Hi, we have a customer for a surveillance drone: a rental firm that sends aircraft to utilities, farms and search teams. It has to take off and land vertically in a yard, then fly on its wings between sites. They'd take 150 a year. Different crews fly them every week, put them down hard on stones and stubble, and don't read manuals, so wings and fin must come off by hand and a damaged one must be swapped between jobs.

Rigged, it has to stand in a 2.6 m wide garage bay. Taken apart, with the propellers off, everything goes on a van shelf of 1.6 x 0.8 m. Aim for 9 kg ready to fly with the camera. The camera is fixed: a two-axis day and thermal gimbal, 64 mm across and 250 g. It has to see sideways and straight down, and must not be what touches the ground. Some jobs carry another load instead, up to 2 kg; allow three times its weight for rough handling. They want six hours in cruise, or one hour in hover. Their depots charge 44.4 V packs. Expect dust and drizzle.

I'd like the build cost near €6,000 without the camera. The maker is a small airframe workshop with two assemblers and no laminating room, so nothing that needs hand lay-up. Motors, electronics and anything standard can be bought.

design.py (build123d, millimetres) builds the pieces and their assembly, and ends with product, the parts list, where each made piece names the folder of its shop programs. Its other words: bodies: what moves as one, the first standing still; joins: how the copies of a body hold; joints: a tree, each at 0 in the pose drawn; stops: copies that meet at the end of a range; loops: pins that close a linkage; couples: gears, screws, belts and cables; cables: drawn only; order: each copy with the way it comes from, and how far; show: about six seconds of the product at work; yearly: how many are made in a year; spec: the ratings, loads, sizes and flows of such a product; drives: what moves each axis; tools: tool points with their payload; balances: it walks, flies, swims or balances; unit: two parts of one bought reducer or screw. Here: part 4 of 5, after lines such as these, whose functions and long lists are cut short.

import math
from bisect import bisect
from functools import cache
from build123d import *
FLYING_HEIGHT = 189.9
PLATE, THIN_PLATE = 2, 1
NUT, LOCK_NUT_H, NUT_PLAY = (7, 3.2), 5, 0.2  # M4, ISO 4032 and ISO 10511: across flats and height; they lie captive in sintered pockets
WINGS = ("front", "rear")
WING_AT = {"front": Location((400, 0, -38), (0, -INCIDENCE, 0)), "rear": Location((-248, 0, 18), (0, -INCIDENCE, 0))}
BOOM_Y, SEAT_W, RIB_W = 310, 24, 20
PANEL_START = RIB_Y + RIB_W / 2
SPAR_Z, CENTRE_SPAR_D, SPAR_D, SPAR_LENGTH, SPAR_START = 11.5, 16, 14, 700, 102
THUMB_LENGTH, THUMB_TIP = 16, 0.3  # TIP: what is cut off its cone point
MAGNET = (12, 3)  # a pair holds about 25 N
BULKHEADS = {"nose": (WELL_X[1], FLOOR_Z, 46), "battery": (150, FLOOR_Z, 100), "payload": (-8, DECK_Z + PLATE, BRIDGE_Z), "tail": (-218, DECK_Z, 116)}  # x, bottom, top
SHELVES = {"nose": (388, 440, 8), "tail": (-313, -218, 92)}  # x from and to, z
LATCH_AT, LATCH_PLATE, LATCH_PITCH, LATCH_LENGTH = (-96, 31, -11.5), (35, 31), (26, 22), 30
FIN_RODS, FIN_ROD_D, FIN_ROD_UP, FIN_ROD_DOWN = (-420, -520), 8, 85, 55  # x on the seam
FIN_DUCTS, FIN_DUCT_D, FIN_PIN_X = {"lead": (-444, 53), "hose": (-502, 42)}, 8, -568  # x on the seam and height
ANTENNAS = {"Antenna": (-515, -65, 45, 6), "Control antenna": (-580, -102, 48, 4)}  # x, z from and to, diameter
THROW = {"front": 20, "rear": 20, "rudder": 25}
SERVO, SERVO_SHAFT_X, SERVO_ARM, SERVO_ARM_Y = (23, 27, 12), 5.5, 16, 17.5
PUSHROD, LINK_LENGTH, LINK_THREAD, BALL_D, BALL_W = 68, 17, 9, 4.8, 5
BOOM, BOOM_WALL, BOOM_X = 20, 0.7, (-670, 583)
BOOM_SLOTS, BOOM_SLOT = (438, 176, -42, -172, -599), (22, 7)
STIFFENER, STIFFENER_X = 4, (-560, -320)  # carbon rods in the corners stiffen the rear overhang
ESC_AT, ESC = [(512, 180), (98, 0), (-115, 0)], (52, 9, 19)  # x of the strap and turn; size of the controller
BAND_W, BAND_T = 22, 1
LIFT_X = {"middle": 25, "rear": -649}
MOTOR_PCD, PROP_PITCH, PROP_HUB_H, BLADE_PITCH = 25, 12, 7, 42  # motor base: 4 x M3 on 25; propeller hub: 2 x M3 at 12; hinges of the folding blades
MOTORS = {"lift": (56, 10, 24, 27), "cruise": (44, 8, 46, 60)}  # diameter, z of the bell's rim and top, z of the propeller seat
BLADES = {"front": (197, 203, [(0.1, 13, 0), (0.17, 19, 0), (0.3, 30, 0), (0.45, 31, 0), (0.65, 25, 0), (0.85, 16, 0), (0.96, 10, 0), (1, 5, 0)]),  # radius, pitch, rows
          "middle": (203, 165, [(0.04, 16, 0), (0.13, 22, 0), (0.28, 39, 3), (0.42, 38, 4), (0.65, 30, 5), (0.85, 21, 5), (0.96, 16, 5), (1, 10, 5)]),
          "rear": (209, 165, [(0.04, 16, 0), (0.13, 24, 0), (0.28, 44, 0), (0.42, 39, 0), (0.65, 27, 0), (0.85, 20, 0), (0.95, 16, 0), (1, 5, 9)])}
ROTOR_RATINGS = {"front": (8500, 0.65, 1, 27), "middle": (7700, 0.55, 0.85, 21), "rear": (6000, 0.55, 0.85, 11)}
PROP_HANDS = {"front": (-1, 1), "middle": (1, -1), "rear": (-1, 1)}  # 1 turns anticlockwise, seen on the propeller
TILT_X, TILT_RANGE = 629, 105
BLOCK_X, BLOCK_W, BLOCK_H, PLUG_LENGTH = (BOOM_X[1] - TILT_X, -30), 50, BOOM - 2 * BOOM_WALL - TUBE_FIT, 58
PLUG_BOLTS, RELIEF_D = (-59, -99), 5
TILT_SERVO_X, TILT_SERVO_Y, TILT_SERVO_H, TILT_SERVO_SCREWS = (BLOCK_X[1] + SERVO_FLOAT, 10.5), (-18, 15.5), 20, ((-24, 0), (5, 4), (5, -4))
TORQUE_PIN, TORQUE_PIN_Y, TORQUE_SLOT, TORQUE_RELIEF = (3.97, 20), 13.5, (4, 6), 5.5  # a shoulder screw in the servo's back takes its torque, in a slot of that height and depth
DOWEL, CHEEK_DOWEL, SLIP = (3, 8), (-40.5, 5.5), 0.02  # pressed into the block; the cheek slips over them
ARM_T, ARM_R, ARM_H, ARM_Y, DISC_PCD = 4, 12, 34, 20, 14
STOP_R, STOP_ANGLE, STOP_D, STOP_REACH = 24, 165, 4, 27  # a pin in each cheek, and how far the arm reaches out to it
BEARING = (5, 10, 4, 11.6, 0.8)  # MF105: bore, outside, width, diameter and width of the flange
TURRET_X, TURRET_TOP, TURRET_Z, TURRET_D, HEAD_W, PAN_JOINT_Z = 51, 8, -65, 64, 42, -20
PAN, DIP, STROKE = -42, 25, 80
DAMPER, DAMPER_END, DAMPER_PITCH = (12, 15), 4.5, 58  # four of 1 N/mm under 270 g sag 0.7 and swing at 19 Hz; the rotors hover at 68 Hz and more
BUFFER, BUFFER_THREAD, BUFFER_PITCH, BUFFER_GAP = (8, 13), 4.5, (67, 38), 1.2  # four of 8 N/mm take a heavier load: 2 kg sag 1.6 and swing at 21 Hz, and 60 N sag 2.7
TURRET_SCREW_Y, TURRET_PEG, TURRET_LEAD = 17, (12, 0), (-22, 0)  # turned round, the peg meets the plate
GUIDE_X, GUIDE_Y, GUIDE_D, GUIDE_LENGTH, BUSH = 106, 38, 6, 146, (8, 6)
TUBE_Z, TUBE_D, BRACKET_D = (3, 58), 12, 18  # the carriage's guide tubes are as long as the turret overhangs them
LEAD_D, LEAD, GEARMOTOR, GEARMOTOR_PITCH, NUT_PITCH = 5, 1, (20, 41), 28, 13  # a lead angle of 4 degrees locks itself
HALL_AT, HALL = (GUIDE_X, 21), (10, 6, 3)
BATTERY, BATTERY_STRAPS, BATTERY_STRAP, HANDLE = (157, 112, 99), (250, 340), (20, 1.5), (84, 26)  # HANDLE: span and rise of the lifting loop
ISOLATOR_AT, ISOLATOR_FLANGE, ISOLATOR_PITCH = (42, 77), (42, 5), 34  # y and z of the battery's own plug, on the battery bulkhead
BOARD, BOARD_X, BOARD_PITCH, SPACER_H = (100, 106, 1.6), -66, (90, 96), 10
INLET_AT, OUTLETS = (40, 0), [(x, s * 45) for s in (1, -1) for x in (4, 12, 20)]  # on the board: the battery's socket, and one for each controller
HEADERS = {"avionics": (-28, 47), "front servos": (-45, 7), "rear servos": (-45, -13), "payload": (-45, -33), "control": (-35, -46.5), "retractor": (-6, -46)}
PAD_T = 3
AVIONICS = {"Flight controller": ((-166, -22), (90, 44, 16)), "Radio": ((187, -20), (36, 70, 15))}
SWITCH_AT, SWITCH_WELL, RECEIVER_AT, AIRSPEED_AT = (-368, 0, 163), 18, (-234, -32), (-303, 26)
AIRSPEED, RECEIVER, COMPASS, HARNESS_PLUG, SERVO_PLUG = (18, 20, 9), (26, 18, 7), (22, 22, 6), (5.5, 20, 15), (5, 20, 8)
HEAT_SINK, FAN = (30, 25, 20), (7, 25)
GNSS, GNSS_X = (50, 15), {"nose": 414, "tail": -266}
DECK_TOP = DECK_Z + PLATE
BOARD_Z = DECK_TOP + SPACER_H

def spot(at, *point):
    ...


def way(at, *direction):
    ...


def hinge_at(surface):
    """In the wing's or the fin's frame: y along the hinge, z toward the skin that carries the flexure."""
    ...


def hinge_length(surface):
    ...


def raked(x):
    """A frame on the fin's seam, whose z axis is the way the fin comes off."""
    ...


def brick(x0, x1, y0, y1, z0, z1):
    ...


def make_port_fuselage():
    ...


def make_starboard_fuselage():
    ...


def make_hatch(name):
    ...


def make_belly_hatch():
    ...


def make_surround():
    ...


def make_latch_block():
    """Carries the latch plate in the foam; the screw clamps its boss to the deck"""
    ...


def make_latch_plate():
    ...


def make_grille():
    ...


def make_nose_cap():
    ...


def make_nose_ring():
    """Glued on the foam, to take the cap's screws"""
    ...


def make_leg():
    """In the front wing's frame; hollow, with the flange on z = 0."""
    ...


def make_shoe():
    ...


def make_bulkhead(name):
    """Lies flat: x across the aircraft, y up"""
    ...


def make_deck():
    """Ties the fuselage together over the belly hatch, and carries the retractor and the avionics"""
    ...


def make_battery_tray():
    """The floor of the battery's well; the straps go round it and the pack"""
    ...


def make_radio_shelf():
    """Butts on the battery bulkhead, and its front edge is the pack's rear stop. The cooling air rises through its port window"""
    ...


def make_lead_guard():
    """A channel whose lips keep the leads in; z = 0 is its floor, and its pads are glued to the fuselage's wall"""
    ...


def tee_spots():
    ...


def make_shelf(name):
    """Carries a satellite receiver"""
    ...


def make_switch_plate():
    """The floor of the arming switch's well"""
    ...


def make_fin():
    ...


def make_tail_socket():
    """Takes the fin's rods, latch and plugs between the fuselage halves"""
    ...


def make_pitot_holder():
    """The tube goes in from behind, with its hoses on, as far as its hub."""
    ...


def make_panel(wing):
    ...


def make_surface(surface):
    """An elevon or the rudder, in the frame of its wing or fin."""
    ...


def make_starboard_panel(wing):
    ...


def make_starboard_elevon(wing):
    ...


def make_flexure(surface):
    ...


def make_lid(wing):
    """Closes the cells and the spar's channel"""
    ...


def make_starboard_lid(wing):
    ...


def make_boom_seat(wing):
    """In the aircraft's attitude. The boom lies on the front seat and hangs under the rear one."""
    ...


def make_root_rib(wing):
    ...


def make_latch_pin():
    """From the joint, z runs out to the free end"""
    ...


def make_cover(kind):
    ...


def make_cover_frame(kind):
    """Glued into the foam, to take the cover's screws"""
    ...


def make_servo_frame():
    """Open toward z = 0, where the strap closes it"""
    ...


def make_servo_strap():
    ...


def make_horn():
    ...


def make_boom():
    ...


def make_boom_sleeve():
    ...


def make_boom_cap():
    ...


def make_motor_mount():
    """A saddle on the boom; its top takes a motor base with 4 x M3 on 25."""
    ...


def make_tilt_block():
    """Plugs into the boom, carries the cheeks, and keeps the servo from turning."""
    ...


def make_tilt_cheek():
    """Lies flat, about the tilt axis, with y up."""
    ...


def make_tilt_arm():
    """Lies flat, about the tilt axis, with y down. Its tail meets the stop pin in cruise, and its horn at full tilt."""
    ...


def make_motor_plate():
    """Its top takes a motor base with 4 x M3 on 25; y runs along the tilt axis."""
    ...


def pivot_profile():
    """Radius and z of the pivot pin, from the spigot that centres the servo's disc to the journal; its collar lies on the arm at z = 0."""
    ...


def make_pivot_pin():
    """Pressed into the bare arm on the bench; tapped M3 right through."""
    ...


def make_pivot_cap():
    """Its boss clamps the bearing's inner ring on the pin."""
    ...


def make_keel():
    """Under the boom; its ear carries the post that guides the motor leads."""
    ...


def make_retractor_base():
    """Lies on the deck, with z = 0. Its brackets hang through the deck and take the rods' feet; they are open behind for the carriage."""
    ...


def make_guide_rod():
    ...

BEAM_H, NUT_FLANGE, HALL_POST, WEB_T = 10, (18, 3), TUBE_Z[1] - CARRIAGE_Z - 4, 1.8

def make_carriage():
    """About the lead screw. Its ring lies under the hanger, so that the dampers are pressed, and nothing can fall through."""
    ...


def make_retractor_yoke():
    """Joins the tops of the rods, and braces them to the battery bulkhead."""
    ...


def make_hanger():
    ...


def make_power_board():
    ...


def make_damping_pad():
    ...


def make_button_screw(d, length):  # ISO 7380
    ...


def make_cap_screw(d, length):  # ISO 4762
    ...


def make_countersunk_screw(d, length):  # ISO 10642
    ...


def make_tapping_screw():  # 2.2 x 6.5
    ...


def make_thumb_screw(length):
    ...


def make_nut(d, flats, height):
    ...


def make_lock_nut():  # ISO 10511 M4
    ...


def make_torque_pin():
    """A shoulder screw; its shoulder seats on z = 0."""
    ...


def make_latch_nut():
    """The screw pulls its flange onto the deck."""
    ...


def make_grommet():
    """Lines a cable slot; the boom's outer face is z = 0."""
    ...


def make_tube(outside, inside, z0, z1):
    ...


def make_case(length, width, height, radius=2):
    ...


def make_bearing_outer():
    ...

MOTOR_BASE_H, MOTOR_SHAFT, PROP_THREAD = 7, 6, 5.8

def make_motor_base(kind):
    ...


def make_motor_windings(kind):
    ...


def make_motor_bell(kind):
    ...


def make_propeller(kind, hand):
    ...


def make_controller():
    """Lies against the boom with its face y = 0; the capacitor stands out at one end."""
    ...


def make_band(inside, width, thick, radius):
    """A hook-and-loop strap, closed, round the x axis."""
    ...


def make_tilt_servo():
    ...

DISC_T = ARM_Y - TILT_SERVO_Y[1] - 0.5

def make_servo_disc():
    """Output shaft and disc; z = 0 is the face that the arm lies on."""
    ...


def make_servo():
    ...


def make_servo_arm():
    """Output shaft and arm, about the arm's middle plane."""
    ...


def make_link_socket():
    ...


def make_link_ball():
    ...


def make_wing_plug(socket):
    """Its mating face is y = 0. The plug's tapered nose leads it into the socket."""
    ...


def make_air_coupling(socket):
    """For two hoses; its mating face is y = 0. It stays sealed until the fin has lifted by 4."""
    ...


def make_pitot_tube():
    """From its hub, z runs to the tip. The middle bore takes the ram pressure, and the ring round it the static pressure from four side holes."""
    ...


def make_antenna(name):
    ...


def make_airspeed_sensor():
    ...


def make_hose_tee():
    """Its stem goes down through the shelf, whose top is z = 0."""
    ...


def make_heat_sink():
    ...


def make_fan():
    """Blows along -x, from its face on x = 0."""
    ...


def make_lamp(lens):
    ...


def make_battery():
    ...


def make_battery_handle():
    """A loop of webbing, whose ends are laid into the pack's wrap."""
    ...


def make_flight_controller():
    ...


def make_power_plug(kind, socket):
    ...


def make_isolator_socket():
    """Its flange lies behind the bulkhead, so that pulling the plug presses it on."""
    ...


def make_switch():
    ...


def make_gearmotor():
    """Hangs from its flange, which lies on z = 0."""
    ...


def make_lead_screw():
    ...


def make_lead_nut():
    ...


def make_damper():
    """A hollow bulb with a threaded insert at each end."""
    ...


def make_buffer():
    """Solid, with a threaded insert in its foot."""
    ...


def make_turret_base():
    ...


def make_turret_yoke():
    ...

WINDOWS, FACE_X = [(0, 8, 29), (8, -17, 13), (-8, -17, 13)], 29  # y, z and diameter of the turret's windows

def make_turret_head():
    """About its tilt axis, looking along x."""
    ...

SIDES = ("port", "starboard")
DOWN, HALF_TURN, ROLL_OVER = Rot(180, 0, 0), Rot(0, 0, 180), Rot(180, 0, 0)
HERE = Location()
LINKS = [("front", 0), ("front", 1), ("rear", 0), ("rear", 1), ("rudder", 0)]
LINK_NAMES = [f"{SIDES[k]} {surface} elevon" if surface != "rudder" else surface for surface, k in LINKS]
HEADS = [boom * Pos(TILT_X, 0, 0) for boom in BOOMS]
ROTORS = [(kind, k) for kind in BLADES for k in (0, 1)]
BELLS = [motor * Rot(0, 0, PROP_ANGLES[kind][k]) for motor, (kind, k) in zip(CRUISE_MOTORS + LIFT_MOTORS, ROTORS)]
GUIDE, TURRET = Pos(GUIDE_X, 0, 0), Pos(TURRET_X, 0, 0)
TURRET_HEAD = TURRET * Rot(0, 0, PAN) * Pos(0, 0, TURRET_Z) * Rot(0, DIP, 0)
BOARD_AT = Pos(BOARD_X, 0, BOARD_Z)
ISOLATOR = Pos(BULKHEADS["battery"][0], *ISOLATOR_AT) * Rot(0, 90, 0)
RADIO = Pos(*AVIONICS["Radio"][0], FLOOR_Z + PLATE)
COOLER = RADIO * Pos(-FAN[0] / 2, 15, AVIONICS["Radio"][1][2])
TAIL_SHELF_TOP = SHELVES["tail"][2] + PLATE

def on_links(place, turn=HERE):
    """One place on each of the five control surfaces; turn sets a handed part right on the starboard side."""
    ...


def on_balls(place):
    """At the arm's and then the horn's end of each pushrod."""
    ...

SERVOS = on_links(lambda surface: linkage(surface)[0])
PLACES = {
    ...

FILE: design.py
    "Isolator screw": [ISOLATOR * Pos(0, s * ISOLATOR_PITCH / 2, PLATE) for s in (1, -1)],
    **{f"Boom {half}": [BOARD_AT * Pos(x, y, BOARD[2]) for x, y in OUTLETS] for half in ("socket", "plug")},
    "Damping pad": [Pos(*AVIONICS["Flight controller"][0], DECK_TOP)],
    "Flight controller": [Pos(*AVIONICS["Flight controller"][0], DECK_TOP + PAD_T)],
    "Radio": [RADIO],
    "Heat sink": [COOLER], "Fan": [COOLER * Pos(HEAT_SINK[0] / 2, 0, 0)],
    "Satellite receiver": [Pos(GNSS_X[name], 0, z + PLATE) for name, (_, _, z) in SHELVES.items()],
    "Airspeed sensor": [Pos(AIRSPEED_AT[0], s * AIRSPEED_AT[1], TAIL_SHELF_TOP) * turn for s, turn in ((1, HERE), (-1, HALF_TURN))],
    "Hose tee": [Pos(x, y, TAIL_SHELF_TOP) for x, y in tee_spots()],
    "Control receiver": [Pos(*RECEIVER_AT, TAIL_SHELF_TOP)],
    "Arming switch": [Pos(*SWITCH_AT)], "Switch nut": [Pos(*SWITCH_AT)], "Switch plate": [Pos(*SWITCH_AT) * Pos(0, 0, -PLATE)],
}


def copies(name, piece):
    return [Pos(0, 0, FLYING_HEIGHT) * at * piece for at in PLACES[name]]


if __name__ == "__main__":
    tapping, magnet = make_tapping_screw(), make_tube(MAGNET[0], 0, 0, MAGNET[1])
    button = {length: make_button_screw(3, length) for length in (6, 8, 10, 12)}
    assembly = Compound(children=[
        *copies("Port fuselage", make_port_fuselage()),  # Port fuselage
        *copies("Starboard fuselage", make_starboard_fuselage()),  # Starboard fuselage
        *copies("Front hatch", make_hatch("front")),  # Front hatch
        *copies("Rear hatch", make_hatch("rear")),  # Rear hatch
        *copies("Belly hatch", make_belly_hatch()),  # Belly hatch
        *copies("Surround", make_surround()),  # Surround
        *copies("Nose cap", make_nose_cap()),  # Nose cap
        *copies("Nose ring", make_nose_ring()),  # Nose ring
        *copies("Nose screw", tapping),  # Nose screw
        *copies("Shoe", make_shoe()),  # Shoe
        *copies("Grille", make_grille()),  # Grille
        *copies("Leg", make_leg()),  # Leg
        *copies("Latch plate", make_latch_plate()),  # Latch plate
        *copies("Latch block", make_latch_block()),  # Latch block
        *copies("Latch plate screw", tapping),  # Latch plate screw
        *copies("Latch screw", make_thumb_screw(LATCH_LENGTH)),  # Latch screw
        *copies("Latch nut", make_latch_nut()),  # Latch nut
        *copies("Frame magnet", magnet),  # Frame magnet
        *copies("Hatch magnet", magnet),  # Hatch magnet
        *copies("Nose bulkhead", make_bulkhead("nose")),  # Nose bulkhead
        *copies("Battery bulkhead", make_bulkhead("battery")),  # Battery bulkhead
        *copies("Payload bulkhead", make_bulkhead("payload")),  # Payload bulkhead
        *copies("Tail bulkhead", make_bulkhead("tail")),  # Tail bulkhead
        *copies("Nose shelf", make_shelf("nose")),  # Nose shelf
        *copies("Tail shelf", make_shelf("tail")),  # Tail shelf
        *copies("Deck", make_deck()),  # Deck
        *copies("Battery tray", make_battery_tray()),  # Battery tray
        *copies("Radio shelf", make_radio_shelf()),  # Radio shelf
        *copies("Lead guard", make_lead_guard()),  # Lead guard
        *copies("Battery", make_battery()),  # Battery
        *copies("Battery handle", make_battery_handle()),  # Battery handle
        *copies("Battery strap", make_band((BATTERY[1], BATTERY[2] + PLATE), *BATTERY_STRAP, 3)),  # Battery strap
        *copies("Fin", make_fin()),  # Fin
        *copies("Rudder", make_surface("rudder")),  # Rudder
        *copies("Tail socket", make_tail_socket()),  # Tail socket
        *copies("Fin rod", make_tube(FIN_ROD_D, FIN_ROD_D - 2, -FIN_ROD_DOWN, FIN_ROD_UP)),  # Fin rod
        *copies("Pitot holder", make_pitot_holder()),  # Pitot holder
        *copies("Pitot tube", make_pitot_tube()),  # Pitot tube
        *copies("Air socket", make_air_coupling(True)),  # Air socket
        *copies("Air plug", make_air_coupling(False)),  # Air plug
        *copies("Antenna", make_antenna("Antenna")),  # Antenna
        *copies("Control antenna", make_antenna("Control antenna")),  # Control antenna
        *copies("Port front panel", make_panel("front")),  # Port front panel
        *copies("Starboard front panel", make_starboard_panel("front")),  # Starboard front panel
        *copies("Port front lid", make_lid("front")),  # Port front lid
        *copies("Starboard front lid", make_starboard_lid("front")),  # Starboard front lid
        *copies("Port front elevon", make_surface("front")),  # Port front elevon
        *copies("Starboard front elevon", make_starboard_elevon("front")),  # Starboard front elevon
        *copies("Front boom seat", make_boom_seat("front")),  # Front boom seat
        *copies("Front root rib", make_root_rib("front")),  # Front root rib
        *copies("Port rear panel", make_panel("rear")),  # Port rear panel
        *copies("Starboard rear panel", make_starboard_panel("rear")),  # Starboard rear panel
        *copies("Port rear lid", make_lid("rear")),  # Port rear lid
        *copies("Starboard rear lid", make_starboard_lid("rear")),  # Starboard rear lid
        *copies("Port rear elevon", make_surface("rear")),  # Port rear elevon
        *copies("Starboard rear elevon", make_starboard_elevon("rear")),  # Starboard rear elevon
        *copies("Rear boom seat", make_boom_seat("rear")),  # Rear boom seat
        *copies("Rear root rib", make_root_rib("rear")),  # Rear root rib
        *copies("Centre spar", make_tube(CENTRE_SPAR_D, SPAR_D + 0.1, -BOOM_Y - SEAT_W / 2, BOOM_Y + SEAT_W / 2)),  # Centre spar
        *copies("Panel spar", make_tube(SPAR_D, SPAR_D - 2, 0, SPAR_LENGTH)),  # Panel spar
        *copies("Latch pin", make_latch_pin()),  # Latch pin
        *copies("Captive nut", make_nut(4, *NUT)),  # Captive nut
        *copies("Thumb screw", make_thumb_screw(THUMB_LENGTH)),  # Thumb screw
        *copies("Wing socket", make_wing_plug(True)),  # Wing socket
        *copies("Wing plug", make_wing_plug(False)),  # Wing plug
        *copies("Long cover", make_cover("long")),  # Long cover
        *copies("Square cover", make_cover("square")),  # Square cover
        *copies("Long cover frame", make_cover_frame("long")),  # Long cover frame
        *copies("Square cover frame", make_cover_frame("square")),  # Square cover frame
        *copies("Cover screw", tapping),  # Cover screw
        *copies("Harness plug", make_case(*HARNESS_PLUG)),  # Harness plug
        *copies("Servo plug", make_case(*SERVO_PLUG)),  # Servo plug
        *copies("Compass", make_case(*COMPASS)),  # Compass
        *copies("Lamp", make_lamp(False)),  # Lamp
        *copies("Lamp lens", make_lamp(True)),  # Lamp lens
        *copies("Front flexure", make_flexure("front")),  # Front flexure
        *copies("Rear flexure", make_flexure("rear")),  # Rear flexure
        *copies("Rudder flexure", make_flexure("rudder")),  # Rudder flexure
        *copies("Servo frame", make_servo_frame()),  # Servo frame
        *copies("Servo", make_servo()),  # Servo
        *copies("Servo arm", make_servo_arm()),  # Servo arm
        *copies("Servo strap", make_servo_strap()),  # Servo strap
        *copies("Strap screw", tapping),  # Strap screw
        *copies("Horn", make_horn()),  # Horn
        *copies("Pushrod", make_tube(2, 0, 2 * LINK_THREAD - PUSHROD, 0)),  # Pushrod
        *copies("Link socket", make_link_socket()),  # Link socket
        *copies("Rod nut", make_nut(2, 4, 1.6)),  # Rod nut
        *copies("Link ball", make_link_ball()),  # Link ball
        *copies("Link screw", make_cap_screw(2, 10)),  # Link screw
        *copies("Link nut", make_nut(2, 4, 1.6)),  # Link nut
        *copies("Boom", make_boom()),  # Boom
        *copies("Boom cap", make_boom_cap()),  # Boom cap
        *copies("Grommet", make_grommet()),  # Grommet
        *copies("Boom sleeve", make_boom_sleeve()),  # Boom sleeve
        *copies("Seat bolt", make_button_screw(4, 30)),  # Seat bolt
        *copies("Seat nut", make_lock_nut()),  # Seat nut
        *copies("Stiffener", brick(0, STIFFENER_X[1] - STIFFENER_X[0], *[-STIFFENER / 2, STIFFENER / 2] * 2)),  # Stiffener
        *copies("Motor bolt", make_button_screw(3, 30)),  # Motor bolt
        *copies("Motor mount", make_motor_mount()),  # Motor mount
        *copies("Lift motor base", make_motor_base("lift")),  # Lift motor base
        *copies("Lift motor windings", make_motor_windings("lift")),  # Lift motor windings
        *copies("Lift motor bell", make_motor_bell("lift")),  # Lift motor bell
        *copies("Cruise motor base", make_motor_base("cruise")),  # Cruise motor base
        *copies("Cruise motor windings", make_motor_windings("cruise")),  # Cruise motor windings
        *copies("Cruise motor bell", make_motor_bell("cruise")),  # Cruise motor bell
        *copies("Mount screw", button[8]),  # Mount screw
        *copies("Motor plate", make_motor_plate()),  # Motor plate
        *copies("Motor screw", button[12]),  # Motor screw
        *copies("Port front propeller", make_propeller("front", PROP_HANDS["front"][0])),  # Port front propeller
        *copies("Starboard front propeller", make_propeller("front", PROP_HANDS["front"][1])),  # Starboard front propeller
        *copies("Port middle propeller", make_propeller("middle", PROP_HANDS["middle"][0])),  # Port middle propeller
        *copies("Starboard middle propeller", make_propeller("middle", PROP_HANDS["middle"][1])),  # Starboard middle propeller
        *copies("Port rear propeller", make_propeller("rear", PROP_HANDS["rear"][0])),  # Port rear propeller
        *copies("Starboard rear propeller", make_propeller("rear", PROP_HANDS["rear"][1])),  # Starboard rear propeller
        *copies("Propeller screw", make_cap_screw(3, 12)),  # Propeller screw
        *copies("Blade screw", button[8]),  # Blade screw
        *copies("Controller", make_controller()),  # Controller
        *copies("Controller strap", make_band((BOOM + ESC[1], BOOM), BAND_W, BAND_T, 0.4)),  # Controller strap
        *copies("Tilt block", make_tilt_block()),  # Tilt block
        *copies("Tilt servo", make_tilt_servo()),  # Tilt servo
        *copies("Servo disc", make_servo_disc()),  # Servo disc
        *copies("Torque pin", make_torque_pin()),  # Torque pin
        *copies("Tilt cheek", make_tilt_cheek()),  # Tilt cheek
        *copies("Cheek screw", button[8]),  # Cheek screw
        *copies("Bearing outer ring", make_bearing_outer()),  # Bearing outer ring
        *copies("Bearing inner ring", make_tube(6.8, BEARING[0], 0, BEARING[2])),  # Bearing inner ring
        *copies("Tilt arm", make_tilt_arm()),  # Tilt arm
        *copies("Arm screw", button[10]),  # Arm screw
        *copies("Arm dowel", make_tube(DOWEL[0], 0, 0, DOWEL[1])),  # Arm dowel
        *copies("Disc screw", make_countersunk_screw(3, 8)),  # Disc screw
        *copies("Stop pin", make_tube(STOP_D, 0, 0, 8)),  # Stop pin
        *copies("Pivot pin", make_pivot_pin()),  # Pivot pin
        *copies("Pivot cap", make_pivot_cap()),  # Pivot cap
        *copies("Pivot screw", make_countersunk_screw(3, 8)),  # Pivot screw
        *copies("Cheek dowel", make_tube(DOWEL[0], 0, 0, DOWEL[1])),  # Cheek dowel

        *copies("Keel", make_keel()),  # Keel
        *copies("Plug bolt", button[12]),  # Plug bolt
        *copies("Lead post", make_nut(3, 5.5, BOOM)),  # Lead post
        *copies("Post screw", button[6]),  # Post screw
        *copies("Retractor base", make_retractor_base()),  # Retractor base
        *copies("Base screw", tapping),  # Base screw
        *copies("Guide rod", make_guide_rod()),  # Guide rod
        *copies("Guide screw", button[10]),  # Guide screw
        *copies("Retractor yoke", make_retractor_yoke()),  # Retractor yoke
        *copies("Brace screw", tapping),  # Brace screw
        *copies("Retractor motor", make_gearmotor()),  # Retractor motor
        *copies("Lead screw", make_lead_screw()),  # Lead screw
        *copies("Retractor motor screw", tapping),  # Retractor motor screw
        *copies("Lead nut", make_lead_nut()),  # Lead nut
        *copies("Lead nut screw", make_cap_screw(2, 10)),  # Lead nut screw
        *copies("Carriage", make_carriage()),  # Carriage
        *copies("Bush", make_tube(BUSH[0], GUIDE_D + 0.08, 0, BUSH[1])),  # Bush
        *copies("End switch", make_case(*HALL, 1)),  # End switch
        *copies("Switch magnet", make_tube(6, 0, 0, 3)),  # Switch magnet
        *copies("Damper", make_damper()),  # Damper
        *copies("Upper damper screw", button[6]),  # Upper damper screw
        *copies("Lower damper screw", button[8]),  # Lower damper screw
        *copies("Buffer", make_buffer()),  # Buffer
        *copies("Buffer screw", button[8]),  # Buffer screw
        *copies("Hanger", make_hanger()),  # Hanger
        *copies("Turret base", make_turret_base()),  # Turret base
        *copies("Turret yoke", make_turret_yoke()),  # Turret yoke
        *copies("Turret head", make_turret_head()),  # Turret head
        *copies("Thermal window", make_tube(WINDOWS[0][2], 0, 0, 2)),  # Thermal window
        *copies("Day window", make_tube(WINDOWS[1][2], 0, 0, 2)),  # Day window
        *copies("Power board", make_power_board()),  # Power board
        *copies("Board spacer", make_nut(3, 5.5, SPACER_H)),  # Board spacer
        *copies("Board screw", button[6]),  # Board screw
        *copies("Battery socket", make_power_plug("battery", True)),  # Battery socket
        *copies("Battery plug", make_power_plug("battery", False)),  # Battery plug
        *copies("Boom socket", make_power_plug("boom", True)),  # Boom socket
        *copies("Boom plug", make_power_plug("boom", False)),  # Boom plug
        *copies("Isolator socket", make_isolator_socket()),  # Isolator socket
        *copies("Isolator screw", button[6]),  # Isolator screw
        *copies("Isolator plug", make_power_plug("battery", False)),  # Isolator plug
        *copies("Damping pad", make_damping_pad()),  # Damping pad
        *copies("Flight controller", make_flight_controller()),  # Flight controller
        *copies("Radio", make_case(*AVIONICS["Radio"][1], 3)),  # Radio
        *copies("Heat sink", make_heat_sink()),  # Heat sink
        *copies("Fan", make_fan()),  # Fan
        *copies("Satellite receiver", make_case(GNSS[0], GNSS[0], GNSS[1], GNSS[0] / 2 - 4)),  # Satellite receiver
        *copies("Airspeed sensor", make_airspeed_sensor()),  # Airspeed sensor
        *copies("Hose tee", make_hose_tee()),  # Hose tee
        *copies("Control receiver", make_case(*RECEIVER)),  # Control receiver
        *copies("Arming switch", make_switch()),  # Arming switch
        *copies("Switch nut", make_nut(7, 10, 2)),  # Switch nut
        *copies("Switch plate", make_switch_plate()),  # Switch plate
    ])


# ---------------------------------------------------------------- the product

def world(at, *point):
    return [round(v, 3) for v in spot(Pos(0, 0, FLYING_HEIGHT) * at, *(point or (0, 0, 0)))]


def heading(at, *direction):
    return [round(v, 6) for v in way(at, *direction)]


def some(name, k=0, per=None):
    """The copies of a piece that belong to the k-th of several like groups, per to a group; all of them without per."""
    count = len(PLACES[name])
    return [f"{name}-{i + 1}" for i in (range(count) if per is None else range(k * per, (k + 1) * per))]


def one(name, k=0):
    return f"{name}-{k + 1}"


def place_of(copy):
    name, _, number = copy.rpartition("-")
    return PLACES[name][int(number) - 1]


def put(names, direction=(0, 0, 1), travel=30, at=None):
    """One step; the direction is in the frame at, or else in the first copy's own."""
    names = [names] if isinstance(names, str) else names
    return {"put": names, "from": heading(at or place_of(names[0]), *direction), "travel": travel}


def each(names, direction=(0, 0, 1), travel=30):
    return [put(name, direction, travel) for name in names]


def group(name, first, *steps):
    return {"group": name, "steps": [{"put": [first] if isinstance(first, str) else first}, *steps]}


def thread(male, d, start, end):
    return {"male": male, "d": d, "pitch": {2: 0.4, 3: 0.5, 4: 0.7, 7: 0.75}[d], "from": list(start), "to": list(end)}


def made(material, finish, *names, **more):
    return {name: {"folder": name.lower().replace(" ", "_"), "material": material, "finish": finish, **more} for name in names}


def standard(size, *names, finish="stainless steel"):
    return {name: {"bought": size, "finish": finish} for name in names}


def unit(label, finish, grams, **more):
    return {"bought": label, "finish": finish, "grams": grams, **more}


FOAM_WHITE, CARBON, DARK, GREY, HOSE = "#e9e7e2 plastic", "#1c1c1e plastic", "#38383a plastic", "#85868a plastic", "#d8d8d0 plastic"
LIFT_MOTOR, CRUISE_MOTOR = "brushless outrunner motor 5008 KV240 44 V 900 W", "brushless outrunner motor 3520 KV260 44 V 1200 W"
TILT_SERVO, WING_SERVO = "brushless robot servo 40 x 20 with tapped case, steel gears 300:1, magnetic encoder, 7.4 V 3.5 N m", "splash-proof metal-gear servo 23 x 12, 7.4 V 0.45 N m"
CAMERA, LEAD_DRIVE = "day and thermal camera gimbal 64 mm with two direct-drive brushless servo motors and a slip ring, 12 V 10 W", "gear motor 20 x 41, 12 V 6 W, 1200 rpm, with thrust bearing, lead screw Tr5x1 and flanged nut"
PACK = "semi-solid lithium battery pack 12S 44.4 V 27 Ah with BMS protection, 125 A fuse, thermistor and lifting loop"
COOLING = "heat sink 30 x 25 x 20, 4 K/W, on thermal tape, with fan 12 V 0.6 W"
BASE_THREADS = [thread(False, 3, (x, y, 0), (x, y, MOTOR_BASE_H)) for x, y in ((MOTOR_PCD / 2, 0), (-MOTOR_PCD / 2, 0), (0, MOTOR_PCD / 2), (0, -MOTOR_PCD / 2))]
BELL_THREADS = {kind: [thread(False, 3, (s * PROP_PITCH / 2, 0, size[3]), (s * PROP_PITCH / 2, 0, size[3] - PROP_THREAD)) for s in (1, -1)] for kind, size in MOTORS.items()}
BLADE_THREADS = [thread(False, 3, (s * BLADE_PITCH / 2, 0, PROP_HUB_H), (s * BLADE_PITCH / 2, 0, -2.5)) for s in (1, -1)]
PANELS, LIDS = ([f"{side.title()} {wing} {piece}" for wing in WINGS for side in SIDES] for piece in ("panel", "lid"))
SURFACE_PIECES = [name.capitalize() for name in LINK_NAMES]
FLEXURES = [one(f"{surface.title()} flexure", k) for surface, k in LINKS]
PROPELLERS = [f"{SIDES[k].title()} {kind} propeller" for kind, k in ROTORS]
ROTOR_NAMES = [f"{SIDES[k]} {kind} rotor" for kind, k in ROTORS]
MOTOR_PARTS = {part: some(f"Cruise motor {part}") + some(f"Lift motor {part}") for part in ("base", "windings", "bell")}
HALVES = ["Port fuselage-1", "Starboard fuselage-1"]
PLATES = [*[f"{name.title()} bulkhead" for name in BULKHEADS], *[f"{name.title()} shelf" for name in SHELVES], "Deck", "Battery tray", "Radio shelf", "Switch plate"]

pieces = {
    **made("foam", FOAM_WHITE, "Port fuselage", "Starboard fuselage", "Front hatch", "Rear hatch", "Belly hatch", "Fin", *PANELS, *LIDS, *SURFACE_PIECES),
    **made("foam", DARK, "Damping pad"),
    **made("PET", FOAM_WHITE, "Front flexure", "Rear flexure", "Rudder flexure", flexible=True),
    **made("PA12", DARK, "Nose cap", "Nose ring", "Shoe", "Surround", "Latch block", "Tail socket", "Front boom seat", "Rear boom seat", "Front root rib", "Rear root rib", "Long cover frame", "Square cover frame", "Retractor base", "Carriage", "Retractor yoke", "Lead guard"),
    **made("PA12", CARBON, "Grille", "Boom cap"),
    **made("PA12", "#5c5d60 plastic", "Leg"),
    **made("PA12", FOAM_WHITE, "Servo frame", "Horn", "Pitot holder"),
    **made("phenolic laminate", CARBON, *PLATES, "Latch plate", "Long cover", "Square cover", "Servo strap", "Keel", "Hanger"),
    **made("aluminium 6061-T6", "#1c1c1e anodised", "Boom", "Motor mount", "Tilt block", "Motor plate"),
    **made("aluminium 7075-T6", "#1c1c1e anodised", "Tilt cheek", "Tilt arm"),
    **made("aluminium 6061-T6", "aluminium", "Boom sleeve", "Latch pin", "Guide rod", "Pivot cap"),
    **made("stainless steel 303", "stainless steel", "Pivot pin"),
    **made("FR4", "green plastic", "Power board"),
    **standard("TAPPING 2.2x6.5", "Nose screw", "Latch plate screw", "Cover screw", "Strap screw", "Retractor motor screw", "Brace screw", "Base screw"),
    **standard("ISO7380 M3x6", "Post screw", "Upper damper screw", "Board screw", "Isolator screw"),
    **standard("ISO7380 M3x8", "Mount screw", "Cheek screw", "Lower damper screw", "Buffer screw", "Blade screw"),
    **standard("ISO7380 M3x10", "Arm screw", "Guide screw"),
    **standard("ISO7380 M3x12", "Motor screw", "Plug bolt"),
    **standard("ISO7380 M3x30", "Motor bolt"),
    **standard("ISO7380 M4x30", "Seat bolt"),
    **standard("ISO4762 M2x10", "Link screw", "Lead nut screw"),
    **standard("ISO4762 M3x12", "Propeller screw"),
    **standard("ISO10642 M3x8", "Disc screw", "Pivot screw"),
    **standard("ISO4032 M2", "Link nut", "Rod nut"),
    **standard("ISO2338 4x8", "Stop pin"),
    **standard("ISO2338 3x8", "Cheek dowel", "Arm dowel", finish="blackened steel"),
    **standard(f"ROD M2x{PUSHROD - 2 * LINK_THREAD}", "Pushrod"),
    **standard("ISO4032 M4", "Captive nut"),
    **standard("ISO10511 M4", "Seat nut"),
    **standard("MAGNET 12x3", "Frame magnet", "Hatch magnet", finish="nickel"),
    **standard("MAGNET 6x3", "Switch magnet", finish="nickel"),
    "Arming switch": unit("sealed push button with M7 bush, 5 V 0.1 A", "red plastic", 3, threads=[thread(True, 7, (0, 0, -PLATE), (0, 0, 4))]),
    "Switch nut": unit("panel nut M7x0.75", "nickel", 0.6, threads=[thread(False, 7, (0, 0, 0), (0, 0, 2))]),
    "Thumb screw": unit("thumb screw M4x16 with a 90 degree cone point, stainless with plastic knob", DARK, 2.9, threads=[thread(True, 4, (0, 0, 0), (0, 0, -THUMB_LENGTH))]),
    "Latch screw": unit("thumb screw M4x30 with a 90 degree cone point, stainless with plastic knob", CARBON, 4, threads=[thread(True, 4, (0, 0, 0), (0, 0, -LATCH_LENGTH))]),
    "Latch nut": unit("broaching nut M4 for laminate", "stainless steel", 1, threads=[thread(False, 4, (0, 0, 2.5), (0, 0, -1.5))]),
    "Grommet": unit("rubber slot grommet 22 x 7", "black rubber", 0.1, material="rubber"),
    "Centre spar": unit("carbon tube 16 x 14.1 x 644", CARBON, 45),
    "Panel spar": unit(f"carbon tube 14 x 12 x {SPAR_LENGTH}", CARBON, 44),
    "Fin rod": unit("carbon tube 8 x 6 x 140", CARBON, 5),
    "Stiffener": unit(f"pultruded carbon rod 4 x 4 x {STIFFENER_X[1] - STIFFENER_X[0]}, high-modulus fibre, E 230 GPa", CARBON, 6.1),
    "Torque pin": unit("shoulder screw 4 f9 x 20, thread M3 x 5, head 6 x 3, stainless", "stainless steel", 2.8, threads=[thread(True, 3, (0, 0, 0), (0, 0, -5))]),
    "Buffer": unit("silicone buffer 8 x 13, 40 Shore A, 8 N/mm, M3 female at one end", "black rubber", 1.1, threads=[thread(False, 3, (0, 0, 0), (0, 0, BUFFER_THREAD))]),
    "Bearing outer ring": unit("flanged ball bearing MF105-2RS 5x10x4", "stainless steel", 1),
    "Bearing inner ring": unit("flanged ball bearing MF105-2RS 5x10x4", "stainless steel", 0.4),
    "Bush": unit("polymer plain bush 6x8x6", "#d8c890 plastic", 0.2),
    "Damper": unit("hollow silicone gimbal damper 12 x 15, 1 N/mm and stiffer past 3 mm, M3 female both ends", "black rubber", 1.5, threads=[thread(False, 3, (0, 0, 0), (0, 0, DAMPER_END)), thread(False, 3, (0, 0, DAMPER[1]), (0, 0, DAMPER[1] - DAMPER_END))]),
    "Board spacer": unit("aluminium hexagon spacer M3 x 10", "aluminium", 0.5, threads=[thread(False, 3, (0, 0, 0), (0, 0, SPACER_H))]),
    "Lead post": unit("aluminium hexagon spacer M3 x 20", "aluminium", 1, threads=[thread(False, 3, (0, 0, 0), (0, 0, BOOM))]),
    "Link socket": unit("ball link M2", GREY, 0.3, threads=[thread(False, 2, (-LINK_LENGTH, 0, 0), (1 - LINK_THREAD, 0, 0))]),
    "Link ball": unit("ball link M2", "stainless steel", 0.3),
    "Servo": unit(WING_SERVO, CARBON, 19), "Servo arm": unit(WING_SERVO, "aluminium", 2),
    "Tilt servo": unit(TILT_SERVO, DARK, 62, threads=[thread(False, 3, (TILT_SERVO_X[0], TORQUE_PIN_Y, 0), (TILT_SERVO_X[0] + 6, TORQUE_PIN_Y, 0))]),
    "Servo disc": unit(TILT_SERVO, "aluminium", 6, threads=[thread(False, 3, (0, s * DISC_PCD / 2, 0), (0, s * DISC_PCD / 2, -DISC_T)) for s in (1, -1)]),
    "Lift motor base": unit(LIFT_MOTOR, CARBON, 18, threads=BASE_THREADS), "Lift motor windings": unit(LIFT_MOTOR, "#8a4030 paint", 66), "Lift motor bell": unit(LIFT_MOTOR, "#3c3d40 paint", 46, threads=BELL_THREADS["lift"]),
    "Cruise motor base": unit(CRUISE_MOTOR, CARBON, 26, threads=BASE_THREADS), "Cruise motor windings": unit(CRUISE_MOTOR, "#8a4030 paint", 104), "Cruise motor bell": unit(CRUISE_MOTOR, "#3c3d40 paint", 70, threads=BELL_THREADS["cruise"]),
    **{name: unit(f"carbon propeller {2 * BLADES[kind][0] / 25.4:.1f} x {BLADES[kind][1] / 25.4:.1f} inch {'CCW' if PROP_HANDS[kind][k] > 0 else 'CW'}", CARBON, 30 if kind == "front" else 25, threads=BLADE_THREADS * (kind == "front")) for name, (kind, k) in zip(PROPELLERS, ROTORS)},
    "Controller": unit("brushless motor controller 12S 40 A with CAN, active braking and a 7.4 V 5 A servo port, potted", GREY, 32),
    "Controller strap": unit("hook-and-loop strap 22 mm", CARBON, 1.5, material="fabric"),
    "Battery strap": unit("hook-and-loop battery strap 20 mm with a non-slip face", "#b02820 plastic", 7, material="fabric"),
    "Battery": unit(PACK, "#2a3550 plastic", 3700), "Battery handle": unit(PACK, CARBON, 3, material="fabric"),
    "Battery socket": unit("QS8 board socket 150 A", "blue plastic", 12), "Battery plug": unit("QS8 plug 150 A", "blue plastic", 12),
    "Isolator socket": unit("QS8 panel socket 150 A, flange with two M3", "blue plastic", 15, threads=[thread(False, 3, (0, s * ISOLATOR_PITCH / 2, 0), (0, s * ISOLATOR_PITCH / 2, -ISOLATOR_FLANGE[1])) for s in (1, -1)]),
    "Isolator plug": unit("QS8-S anti-spark plug 150 A", "blue plastic", 13),
    "Boom socket": unit("XT30 (2+2) board socket 30 A", CARBON, 1.5), "Boom plug": unit("XT30 (2+2) plug 30 A", CARBON, 1.5),
    "Wing socket": unit("blind-mate socket, 8 contact pads, 3 A", "green plastic", 2), "Wing plug": unit("blind-mate plug, 8 spring pins, 3 A, for 0.8 mm of offset", "green plastic", 2),
    "Air socket": unit("blind-mate twin hose coupling, soft socket with 3 mm bores and barbs for 1.5 mm hose", HOSE, 1, material="rubber"), "Air plug": unit("blind-mate twin hose coupling, straight 3.5 mm spigots and barbs for 1.5 mm hose", GREY, 1),
    "Hose tee": unit("hose tee with barbs for 1.5 mm bore", HOSE, 0.3),
    "Harness plug": unit("XT30 (2+2) in-line connector, plug and socket, 30 A", CARBON, 3), "Servo plug": unit("locking in-line servo connector, 3 poles 3 A", CARBON, 1),
    "Compass": unit("magnetometer module, CAN, 5 V 0.2 W", CARBON, 5),
    "Lamp": unit("LED navigation light, red or green, 5 V 1 W", DARK, 3), "Lamp lens": unit("LED navigation light, red or green, 5 V 1 W", "clear", 0.5),
    "Pitot tube": unit("pitot-static tube 4 x 42 with hub and two barbs", "stainless steel", 4),
    "Antenna": unit("dipole antenna 2.4 GHz", CARBON, 6), "Control antenna": unit("sleeve dipole antenna 868 MHz", CARBON, 4),
    "Flight controller": unit("flight controller with triple inertial sensors and two barometers, 5 V 3 W", "#e06a1c plastic", 75),
    "Radio": unit("data and video radio 2.4 GHz, 12 V 6 W", "aluminium", 65),
    "Heat sink": unit(COOLING, "aluminium", 12), "Fan": unit(COOLING, CARBON, 4),
    "Satellite receiver": unit("GNSS receiver, CAN, 5 V 0.5 W", CARBON, 28),
    "Airspeed sensor": unit("differential pressure sensor, CAN, 5 V 0.1 W", CARBON, 4),
    "Control receiver": unit("radio control receiver 868 MHz, 5 V 0.5 W", CARBON, 5),
    "End switch": unit("Hall-effect end switch 5 V with a programmed trip point", CARBON, 0.5),
    "Retractor motor": unit(LEAD_DRIVE, "blackened steel", 44), "Lead screw": unit(LEAD_DRIVE, "stainless steel", 16),
    "Lead nut": unit(LEAD_DRIVE, "brass", 7, threads=[thread(False, 2, (s * NUT_PITCH / 2, 0, NUT_FLANGE[1]), (s * NUT_PITCH / 2, 0, 0)) for s in (1, -1)]),
    "Turret base": unit(CAMERA, GREY, 65, threads=[thread(False, 4, (0, s * TURRET_SCREW_Y, TURRET_TOP), (0, s * TURRET_SCREW_Y, TURRET_TOP - THUMB_LENGTH)) for s in (1, -1)]), "Turret yoke": unit(CAMERA, GREY, 55), "Turret head": unit(CAMERA, GREY, 121),
    "Thermal window": unit(CAMERA, "#101418 plastic", 7), "Day window": unit(CAMERA, "#101418 plastic", 1),
}
pieces["Tilt block"]["threads"] = [thread(False, 3, (x, 0, -BLOCK_H / 2), (x, 0, BLOCK_H / 2)) for x in PLUG_BOLTS]
pieces["Pivot pin"]["threads"] = [thread(False, 3, (0, 0, pivot_profile()[-1][1]), (0, 0, pivot_profile()[0][1]))]

bodies, joints, loops, drives, stops, joins = {"frame": []}, [], [], [], [], []


def hinge(name, on, at, axis, **more):
    joints.append({"name": name, "type": "hinge", "on": on, "moves": name, "at": world(at), "axis": heading(at, *axis), **more})


def join(how, copy, *others):
    # Every screw in a metal thread goes in with medium thread-locker, and every thumb screw has a nylon patch; neither is listed as a join
    joins.extend([copy, other, how] for other in others)


for k, side in enumerate(SIDES):
    bodies[f"{side} tilt"] = [*some("Tilt arm", k, 2), *some("Arm screw", k, 4), *some("Arm dowel", k, 4), *some("Disc screw", k, 2), *some("Pivot pin", k, 2), *some("Pivot cap", k, 2), *some("Pivot screw", k, 2), *some("Bearing inner ring", k, 2), *some("Motor screw", k, 4),
                              one("Servo disc", k), one("Motor plate", k), one("Cruise motor base", k), one("Cruise motor windings", k)]
    hinge(f"{side} tilt", "frame", HEADS[k], (0, -1, 0), range=[0, TILT_RANGE])
    drives.append({"joint": f"{side} tilt", "by": [one("Tilt servo", k), one("Servo disc", k)], "rated": 2, "peak": 3.5, "speed": 90})
    stops += [{"joint": f"{side} tilt", "at": end, "between": [one("Tilt arm", 2 * k), one("Stop pin", 2 * k)]} for end in (0, TILT_RANGE)]
for i, (name, (kind, k)) in enumerate(zip(ROTOR_NAMES, ROTORS)):
    bodies[name] = [MOTOR_PARTS["bell"][i], one(PROPELLERS[i]), *some("Propeller screw", i, 2), *some("Blade screw", i, 2) * (kind == "front")]
    hinge(name, f"{SIDES[k]} tilt" if kind == "front" else "frame", BELLS[i], (0, 0, PROP_HANDS[kind][k]))
    rpm, rated, peak, _ = ROTOR_RATINGS[kind]
    drives.append({"joint": name, "by": [MOTOR_PARTS["windings"][i], MOTOR_PARTS["bell"][i]], "rated": rated, "peak": peak, "speed": 6 * rpm})
for i, (name, (surface, k)) in enumerate(zip(LINK_NAMES, LINKS)):
    at, balls = on_links(hinge_at)[i], on_balls(HERE)[2 * i:2 * i + 2]
    bodies[name] = [one(SURFACE_PIECES[i]), one("Horn", i), *[one(part, 2 * i + 1) for part in ("Link ball", "Link screw", "Link nut")]]
    bodies[f"{name} servo"] = [one("Servo arm", i), *[one(part, 2 * i) for part in ("Link ball", "Link screw", "Link nut")]]
    bodies[f"{name} pushrod"] = [one("Pushrod", i), *some("Link socket", i, 2), *some("Rod nut", i, 2)]
    hinge(name, "frame", on_links(lambda s: hinge_at(s) * Pos(0, hinge_length(s) / 2, 0))[i], (0, 1, 0), range=[-THROW[surface], THROW[surface]], flexes=FLEXURES[i])
    hinge(f"{name} servo", "frame", SERVOS[i] * Pos(SERVO_SHAFT_X, SERVO_ARM_Y * (-1) ** k, SERVO[2] / 2), (0, 1, 0))
    hinge(f"{name} pushrod", f"{name} servo", balls[0], (0, 1, 0))
    loops.append({"between": [f"{name} pushrod", name], "at": world(balls[1]), "axis": heading(at, 0, 1, 0)})
    drives.append({"joint": name, "by": [one("Servo", i), one("Servo arm", i)], "rated": 0.35 if surface == "rudder" else 0.4, "peak": 0.7 if surface == "rudder" else 0.8, "speed": 200})
    carrier = "Fin-1" if surface == "rudder" else one(PANELS[i])
    join("glue", FLEXURES[i], carrier, one(SURFACE_PIECES[i]))
    join("glue", one("Servo frame", i), carrier)
    join("glue", one("Horn", i), one(SURFACE_PIECES[i]))
bodies["retractor"] = [copy for name in ("Carriage", "Bush", "Switch magnet", "Lead nut", "Lead nut screw", "Damper", "Upper damper screw", "Lower damper screw", "Buffer", "Buffer screw", "Hanger", "Turret base") for copy in some(name)] + some("Thumb screw")[5:]
bodies["lead screw"], bodies["turret pan"], bodies["turret tilt"] = ["Lead screw-1"], ["Turret yoke-1"], ["Turret head-1", "Thermal window-1", *some("Day window")]
joints.append({"name": "retractor", "type": "slide", "on": "frame", "moves": "retractor", "at": world(GUIDE, 0, GUIDE_Y, sum(TUBE_Z) / 2), "axis": [0, 0, 1], "range": [0, STROKE]})
hinge("lead screw", "frame", PLACES["Lead screw"][0], (0, 0, 1))
hinge("turret pan", "retractor", TURRET * Pos(0, 0, PAN_JOINT_Z), (0, 0, 1))
hinge("turret tilt", "turret pan", TURRET_HEAD, (0, -1, 0), range=[DIP - 90, DIP + 20])
drives += [{"joint": "retractor", "by": ["Retractor motor-1", "Lead screw-1"], "rated": 40, "peak": 50, "speed": 20},
           {"joint": "turret pan", "by": ["Turret base-1", "Turret yoke-1"], "rated": 0.05, "peak": 0.09, "speed": 120},
           {"joint": "turret tilt", "by": ["Turret yoke-1", "Turret head-1"], "rated": 0.05, "peak": 0.09, "speed": 120}]

BAY_PLUGS = [*[some("Servo plug", k, 1) for k in (0, 1)], *[some("Harness plug", k, 3) for k in (0, 1)]]
join("glue", "Battery-1", "Battery handle-1")
join("glue", HALVES[0], HALVES[1], *some("Frame magnet", 0, 4), *[one(name) for name in ANTENNAS], "Grille-1")
for k, half in enumerate(HALVES):
    join("glue", half, *[one(name) for name in PLATES], *some("Centre spar"), "Tail socket-1", "Nose ring-1", "Shoe-1", one("Leg", k), one("Lead guard", k))
    for w, wing in enumerate(WINGS):
        i, seat, rib = 2 * w + k, one(f"{wing.title()} boom seat", k), one(f"{wing.title()} root rib", k)
        join("glue", half, seat, one("Long cover frame", i), *BAY_PLUGS[i])
        join("glue", seat, one("Centre spar", w), one("Latch pin", i), one("Wing socket", i))
        join("glue", rib, one(PANELS[i]), one("Panel spar", i), one("Wing plug", i), one("Captive nut", i))
        join("glue", one(PANELS[i]), one("Panel spar", i), one(LIDS[i]))
    join("glue", one(PANELS[2 + k]), one("Square cover frame", k), one("Compass", k), one("Lamp", k))
    join("glue", one("Lamp", k), one("Lamp lens", k))
    join("press", one("Tilt block", k), *some("Cheek dowel", k, 4))
    join("press", one("Motor plate", k), *some("Arm dowel", k, 4))
    join("glue", one("Boom", k), one("Boom cap", k), *some("Boom sleeve", k, 8), *some("Stiffener", k, 4))
    join("snap", one("Boom", k), *some("Grommet", k, len(BOOM_SLOTS)))
    for i in (k, k + 2, k + 4):
        join("tie", one("Controller strap", i), one("Boom", k), one("Controller", i))
for i in range(4):
    join("press", one("Tilt arm", i), one("Pivot pin", i))
    join("press", one("Tilt cheek", i), one("Bearing outer ring", i), one("Stop pin", i))
for i, hatch in enumerate(("Front hatch-1", "Front hatch-1", "Rear hatch-1", "Rear hatch-1", "Belly hatch-1")):
    join("glue", hatch, one("Hatch magnet", i))
    join("magnet", one("Hatch magnet", i), one("Frame magnet", i))
for strap in some("Battery strap"):
    join("tie", strap, "Battery-1", "Battery tray-1")
for socket, plug in zip(["Battery socket-1", *some("Boom socket")], ["Battery plug-1", *some("Boom plug")]):
    join("solder", socket, "Power board-1")
    join("press", socket, plug)
join("press", "Isolator socket-1", "Isolator plug-1")
join("glue", "Belly hatch-1", "Surround-1", *some("Latch block"))
join("press", "Deck-1", *some("Latch nut"))
join("glue", "Deck-1", "Frame magnet-5", "Damping pad-1")
join("glue", "Radio shelf-1", "Radio-1")
join("glue", "Damping pad-1", "Flight controller-1")
join("glue", "Radio-1", "Heat sink-1")
join("glue", "Nose shelf-1", "Satellite receiver-1")
join("glue", "Tail shelf-1", "Satellite receiver-2", *some("Airspeed sensor"), *some("Hose tee"), "Control receiver-1")
join("glue", "Fin-1", *some("Fin rod"), "Latch pin-5", "Wing plug-5", "Air plug-1", "Pitot holder-1")
join("glue", "Pitot holder-1", "Pitot tube-1")
join("glue", "Tail socket-1", "Wing socket-5", "Air socket-1", "Captive nut-5")
join("glue", "Carriage-1", *some("Bush"), *some("Switch magnet"))
join("glue", "Retractor base-1", "End switch-1")
join("glue", "Retractor yoke-1", "End switch-2")

UP, BELOW, AHEAD = (0, 0, 1), (0, 0, -1), (1, 0, 0)


def surface_steps(i):
    """Servo, control surface, flexure and pushrod."""
    name, out, at = LINK_NAMES[i], (0, (-1) ** LINKS[i][1], 0), SERVOS[i]
    links = [[one("Link socket", j), one("Link ball", j)] for j in (2 * i, 2 * i + 1)]
    return [put(one("Servo frame", i), BELOW), put([one("Servo", i), one("Servo arm", i)], BELOW, at=at), put(one("Servo strap", i), BELOW), put(some("Strap screw", i, 2)),
            group(name, one(SURFACE_PIECES[i]), put(one("Horn", i), BELOW)), put("@" + name, BELOW, 40, at), put(FLEXURES[i]),
            group(name + " pushrod", one("Pushrod", i), *each(some("Rod nut", i, 2), BELOW, 12), *[put(link, AHEAD, 12) for link in links]), put(f"@{name} pushrod", out, 15, at),
            put(some("Link screw", i, 2), travel=12), put(some("Link nut", i, 2), travel=5)]


def cover_steps(kind, k, inside):
    return [put(inside), put(one(f"{kind} cover frame", k), BELOW), put(one(f"{kind} cover", k), BELOW), put(some("Cover screw", k + 4 * (kind == "Square"), 4))]


def panel_steps(i):
    wing, k = WINGS[i // 2], i % 2
    name, at, rib = PANELS[i].lower(), WING_AT[wing], one(f"{wing.title()} root rib", k)
    rear = [*cover_steps("Square", k, one("Compass", k)), put([one("Lamp", k), one("Lamp lens", k)], (0, 1, 0))] if wing == "rear" else []
    return [group(name, one(PANELS[i]), put(one("Panel spar", i), UP, 40, at), put(one(LIDS[i])),
                  group(name + " rib", rib, put(one("Captive nut", i), AHEAD, 15), put(one("Wing plug", i), (0, -1, 0))), put(f"@{name} rib", (0, -(-1) ** k, 0), PANEL_START - SPAR_START + 10, HERE), *surface_steps(i), *rear),
            put("@" + name, (0, (-1) ** k, 0), PANEL_START - SPAR_START, HERE), put(one("Thumb screw", i))]


def boom_steps(k):
    side, outward = SIDES[k], (0, (-1) ** k, 0)
    motor = lambda i: [MOTOR_PARTS[part][i] for part in MOTOR_PARTS]
    cheek = lambda j: group(f"cheek {j + 1}", one("Tilt cheek", j), put(one("Stop pin", j), BELOW, 10), put([one("Bearing outer ring", j), one("Bearing inner ring", j)], travel=10))
    arm = lambda j: [group(f"arm {j + 1}", one("Tilt arm", j), put(one("Pivot pin", j), travel=10)), put(f"@arm {j + 1}", UP, 15, PLACES["Pivot pin"][j])]
    cheeks = [step for j in (2 * k, 2 * k + 1) for step in (cheek(j), put(f"@cheek {j + 1}", UP, 15, PLACES["Pivot pin"][j]))]
    # The two bearings alone carry the cradle, and the servo follows its pivot
    head = group(f"{side} tilt head", [one("Tilt servo", k), one("Servo disc", k)], *arm(2 * k), put(some("Disc screw", k, 2)),
                 group(f"{side} front motor", one("Motor plate", k), *each(some("Arm dowel", k, 4), travel=10), put(motor(k)), put(some("Motor screw", k, 4))), put(f"@{side} front motor", (0, -1, 0), 45, HERE), *arm(2 * k + 1), *each(some("Arm screw", k, 4)),
                 group(f"{side} tilt block", one("Tilt block", k), *each(some("Cheek dowel", k, 4), travel=10)), put(f"@{side} tilt block", (-1, 0, 0), at=HERE), *cheeks, *each(some("Cheek screw", k, 4)),
                 *each(some("Pivot cap", k, 2), travel=5), *each(some("Pivot screw", k, 2), travel=12), put(one("Torque pin", k)))
    steps = [put(some("Stiffener", k, 4), (-1, 0, 0), STIFFENER_X[1] - BOOM_X[0] + 10), *each(some("Boom sleeve", k, 8), BELOW), put(one("Boom cap", k)), put(some("Grommet", k, len(BOOM_SLOTS)), travel=5), head, put(f"@{side} tilt head", AHEAD, PLUG_LENGTH + 10, HERE), put(one("Keel", k), BELOW, at=HERE), put(some("Plug bolt", k, 2)), put(one("Lead post", k)), put(one("Post screw", k))]
    for m, kind in enumerate(LIFT_X):
        i = 2 * m + k
        steps += [group(f"{side} {kind} motor", motor(2 + i), put(one("Motor mount", i), BELOW), put(some("Mount screw", i, 2))), put(f"@{side} {kind} motor", at=HERE), put(some("Motor bolt", 2 * k + m, 2), travel=40)]
    for w, wing in enumerate(WINGS):
        i = 2 * w + k
        steps += [group(f"{side} {wing} seat", one(f"{wing.title()} boom seat", k), put(some("Seat nut", 2 * k + w, 2), travel=40), put(one("Latch pin", i)), put(one("Wing socket", i), (0, 1, 0))),
                  put(f"@{side} {wing} seat", UP if w else BELOW, at=HERE), put(some("Seat bolt", 2 * k + w, 2), travel=40)]
    for i in (k, k + 2, k + 4):
        steps += [put(one("Controller", i), (0, -1, 0)), {"put": [one("Controller strap", i)], "in_place": "tied"}]
    return [group(f"{side} boom", one("Boom", k), *steps), put(f"@{side} boom", outward, 40, HERE)]


TO_STARBOARD = dict(direction=(0, -1, 0), travel=90, at=HERE)
order = [
    {"put": [HALVES[0]]}, put("Lead guard-1", **TO_STARBOARD),
    group("deck", "Deck-1", put("Frame magnet-5"), put(some("Latch nut")), put("Retractor base-1"), put(some("Base screw")), put("End switch-1"), put(some("Guide rod")), put(some("Guide screw", 0, 2)),
          put(["Retractor motor-1", "Lead screw-1", "Lead nut-1"], travel=55), put(some("Retractor motor screw")),
          group("carriage", "Carriage-1", put(some("Bush", 0, 2), BELOW), put(some("Bush", 1, 2)), put("Switch magnet-1", BELOW), put("Switch magnet-2"), put(some("Damper")), put(some("Lower damper screw")), put(some("Buffer")), put(some("Buffer screw")), put("Hanger-1"), put(some("Upper damper screw"))),
          put("@carriage", UP, 160, HERE), put(some("Lead nut screw")), group("yoke", "Retractor yoke-1", put("End switch-2")), put("@yoke", at=HERE), put(some("Guide screw", 1, 2)),
          put(some("Board spacer")), put(some("Board screw", 0, 4)), group("power board", "Power board-1", put(["Battery socket-1", *some("Boom socket")])), put("@power board", at=HERE), put(some("Board screw", 1, 4)),
          put("Damping pad-1"), put("Flight controller-1")),
    put("@deck", **{**TO_STARBOARD, "travel": 160}),
    *[put(one(f"{name.title()} bulkhead"), **TO_STARBOARD) for name in BULKHEADS], put("Battery tray-1", **TO_STARBOARD), put(some("Brace screw"), travel=10), put("Isolator socket-1", BELOW, 18), put(some("Isolator screw"), travel=10),
    group("radio", "Radio shelf-1", put("Radio-1"), put(["Heat sink-1", "Fan-1"])), put("@radio", **TO_STARBOARD),
    group("nose shelf", "Nose shelf-1", put("Satellite receiver-1")), put("@nose shelf", **TO_STARBOARD),
    group("tail shelf", "Tail shelf-1", put(["Satellite receiver-2", "Control receiver-1", *some("Airspeed sensor"), *some("Hose tee")])), put("@tail shelf", **TO_STARBOARD),
    group("switch", "Switch plate-1", put("Arming switch-1", BELOW), put("Switch nut-1")), put("@switch", **TO_STARBOARD),
    group("tail socket", "Tail socket-1", put("Captive nut-5", AHEAD, 15), put(["Wing socket-5", "Air socket-1"], (0, 1, 0))), put("@tail socket", **TO_STARBOARD),
    put([*[one(name) for name in ANTENNAS], *some("Frame magnet", 0, 4)], **TO_STARBOARD),
    group("starboard half", HALVES[1], put("Lead guard-2", (0, 1, 0), 90, HERE)), put("@starboard half", **TO_STARBOARD),
    *each(some("Centre spar"), travel=2 * BOOM_Y + 40),
    put("Nose ring-1", AHEAD), put("Nose cap-1", AHEAD), *each(some("Nose screw")), put("Shoe-1", BELOW), put("Grille-1", BELOW), put(some("Leg"), BELOW),
    *boom_steps(0), *boom_steps(1),
    *[step for i in range(4) for step in cover_steps("Long", i, BAY_PLUGS[i])],
    *[step for i in range(4) for step in panel_steps(i)],
    group("fin", "Fin-1", put(some("Fin rod"), BELOW, FIN_ROD_UP + 10), put("Latch pin-5"), put(["Wing plug-5", "Air plug-1"], (0, -1, 0)), group("pitot", "Pitot holder-1", put("Pitot tube-1", BELOW, 80)), put("@pitot", AHEAD, 70, HERE), *surface_steps(4)),
    put("@fin", UP, FIN_ROD_DOWN + 15, raked(FIN_PIN_X)), put("Thumb screw-5"),
    put(["Turret base-1", "Turret yoke-1", "Turret head-1", "Thermal window-1", *some("Day window")], BELOW, 60), put(some("Thumb screw")[5:]),
    group("belly hatch", "Belly hatch-1", put("Surround-1", BELOW), put("Hatch magnet-5"), put(some("Latch block"), BELOW), put(some("Latch plate"), BELOW), put(some("Latch plate screw"))),
    put("@belly hatch", BELOW, 130, HERE), put(some("Latch screw"), travel=40),

    put(some("Boom plug")), put("Battery plug-1"), put(["Battery-1", "Battery handle-1"], travel=160), {"put": some("Battery strap"), "in_place": "tied"}, put("Isolator plug-1", travel=15),
    *[step for i, name in enumerate(("front", "rear")) for step in (group(f"{name} hatch", one(f"{name.title()} hatch"), put(some("Hatch magnet", i, 2), BELOW)), put(f"@{name} hatch", UP, 50, HERE))],
    *[step for i, name in enumerate(PROPELLERS) for step in (put(one(name)), put(some("Propeller screw", i, 2)))], put(some("Blade screw")),
]


RED, BLACK = "#a01818 plastic", "black rubber"
PALE = (FOAM_WHITE, "#b4b2ae plastic")  # wires that lie in the skin
cables = []


def lead(d, finish, *corners, side=1, moving=None, beside=0):
    """A cable along these corners, each rounded to four diameters, or to 3.3 if it is thick. moving: a body, and how many of the last corners ride on it. beside: its distance from that line."""
    points = [Vector(p.X, side * p.Y, p.Z) for p in map(Vector, corners)]
    legs = [b - a for a, b in zip(points, points[1:])]
    turns = [0, *[a.get_angle(b) for a, b in zip(legs, legs[1:])], 0]
    wanted = [max(((4 if d < 4 else 3.3) * d + abs(beside)) * math.tan(math.radians(turn) / 2), 0.9 * d) * (0 < k < len(legs)) for k, turn in enumerate(turns)]
    shares = [min(1, (leg.length - 0.3) / (a + b + 0.01)) for leg, a, b in zip(legs, wanted, wanted[1:])]
    offset, through = legs[0].cross(Vector(0, 1, 0) if abs(legs[0].normalized().Y) < 0.5 else Vector(0, 0, 1)).normalized() * beside, []
    for k, p in enumerate(points):
        before, after = legs[max(k - 1, 0)].normalized(), legs[min(k, len(legs) - 1)].normalized()
        reach, body = wanted[k] * min(shares[max(k - 1, 0):k + 1]), moving[0] if moving and k >= len(points) - moving[1] else "frame"
        turned_offset = offset.rotate(Axis((0, 0, 0), before.cross(after)), turns[k]) if turns[k] > 0.01 else offset
        if reach and (wanted[k] > d or max(legs[k - 1].length, legs[k].length) > 16):
            stations = [(p - before * reach + offset, before), (p + after * reach + turned_offset, after)]
        else:
            stations = [(p + (offset + turned_offset) / 2, (before + after).normalized())]
        through, offset = through + [[body, world(HERE, *at), heading(HERE, *along)] for at, along in stations], turned_offset
    cables.append({"d": d, "finish": finish, "through": through})


def twin(d, *corners, side=1, finishes=(DARK, BLACK)):
    """Two cores side by side; further signal cores that lie with them are left out"""
    for finish, beside in zip(finishes, (d / 2, -d / 2)):
        lead(d, finish, *corners, side=side, beside=beside)


def skin_twin(*corners, side=1):
    twin(1, *corners, side=side, finishes=PALE)


def in_wing(wing, *points):
    return [spot(WING_AT[wing], *p) for p in points]


def in_groove(wing, path, y0, y1, depth=1.35):
    return in_wing(wing, *[p + Vector(0, 0, depth) for p in path if y0 <= p.Y <= y1])


def in_boom(*points):
    """On the port boom; y counts outward from its axis."""
    return [(x, BOOM_Y + y, z) for x, y, z in points]


def from_controller(slot, high):
    """Up out of one of the flight controller's sockets: slots 0 to 9 are its front row, 10 to 19 its rear row."""
    (x, y), size = AVIONICS["Flight controller"]
    x, y = x + (34 if slot < 10 else -34) + (2.5 if slot % 2 else -2.5), y + 7 * (slot % 10 // 2 - 2)
    return [(x, y, DECK_TOP + PAD_T + size[2] - 4), (x, y, high)]


def mirror_y(points, side):
    return [(p.X, side * p.Y, p.Z) for p in map(Vector, points)]


def into_header(name, high):
    x, y = HEADERS[name]
    return [(BOARD_X + x, y, high), (BOARD_X + x, y, BOARD_Z + BOARD[2])]
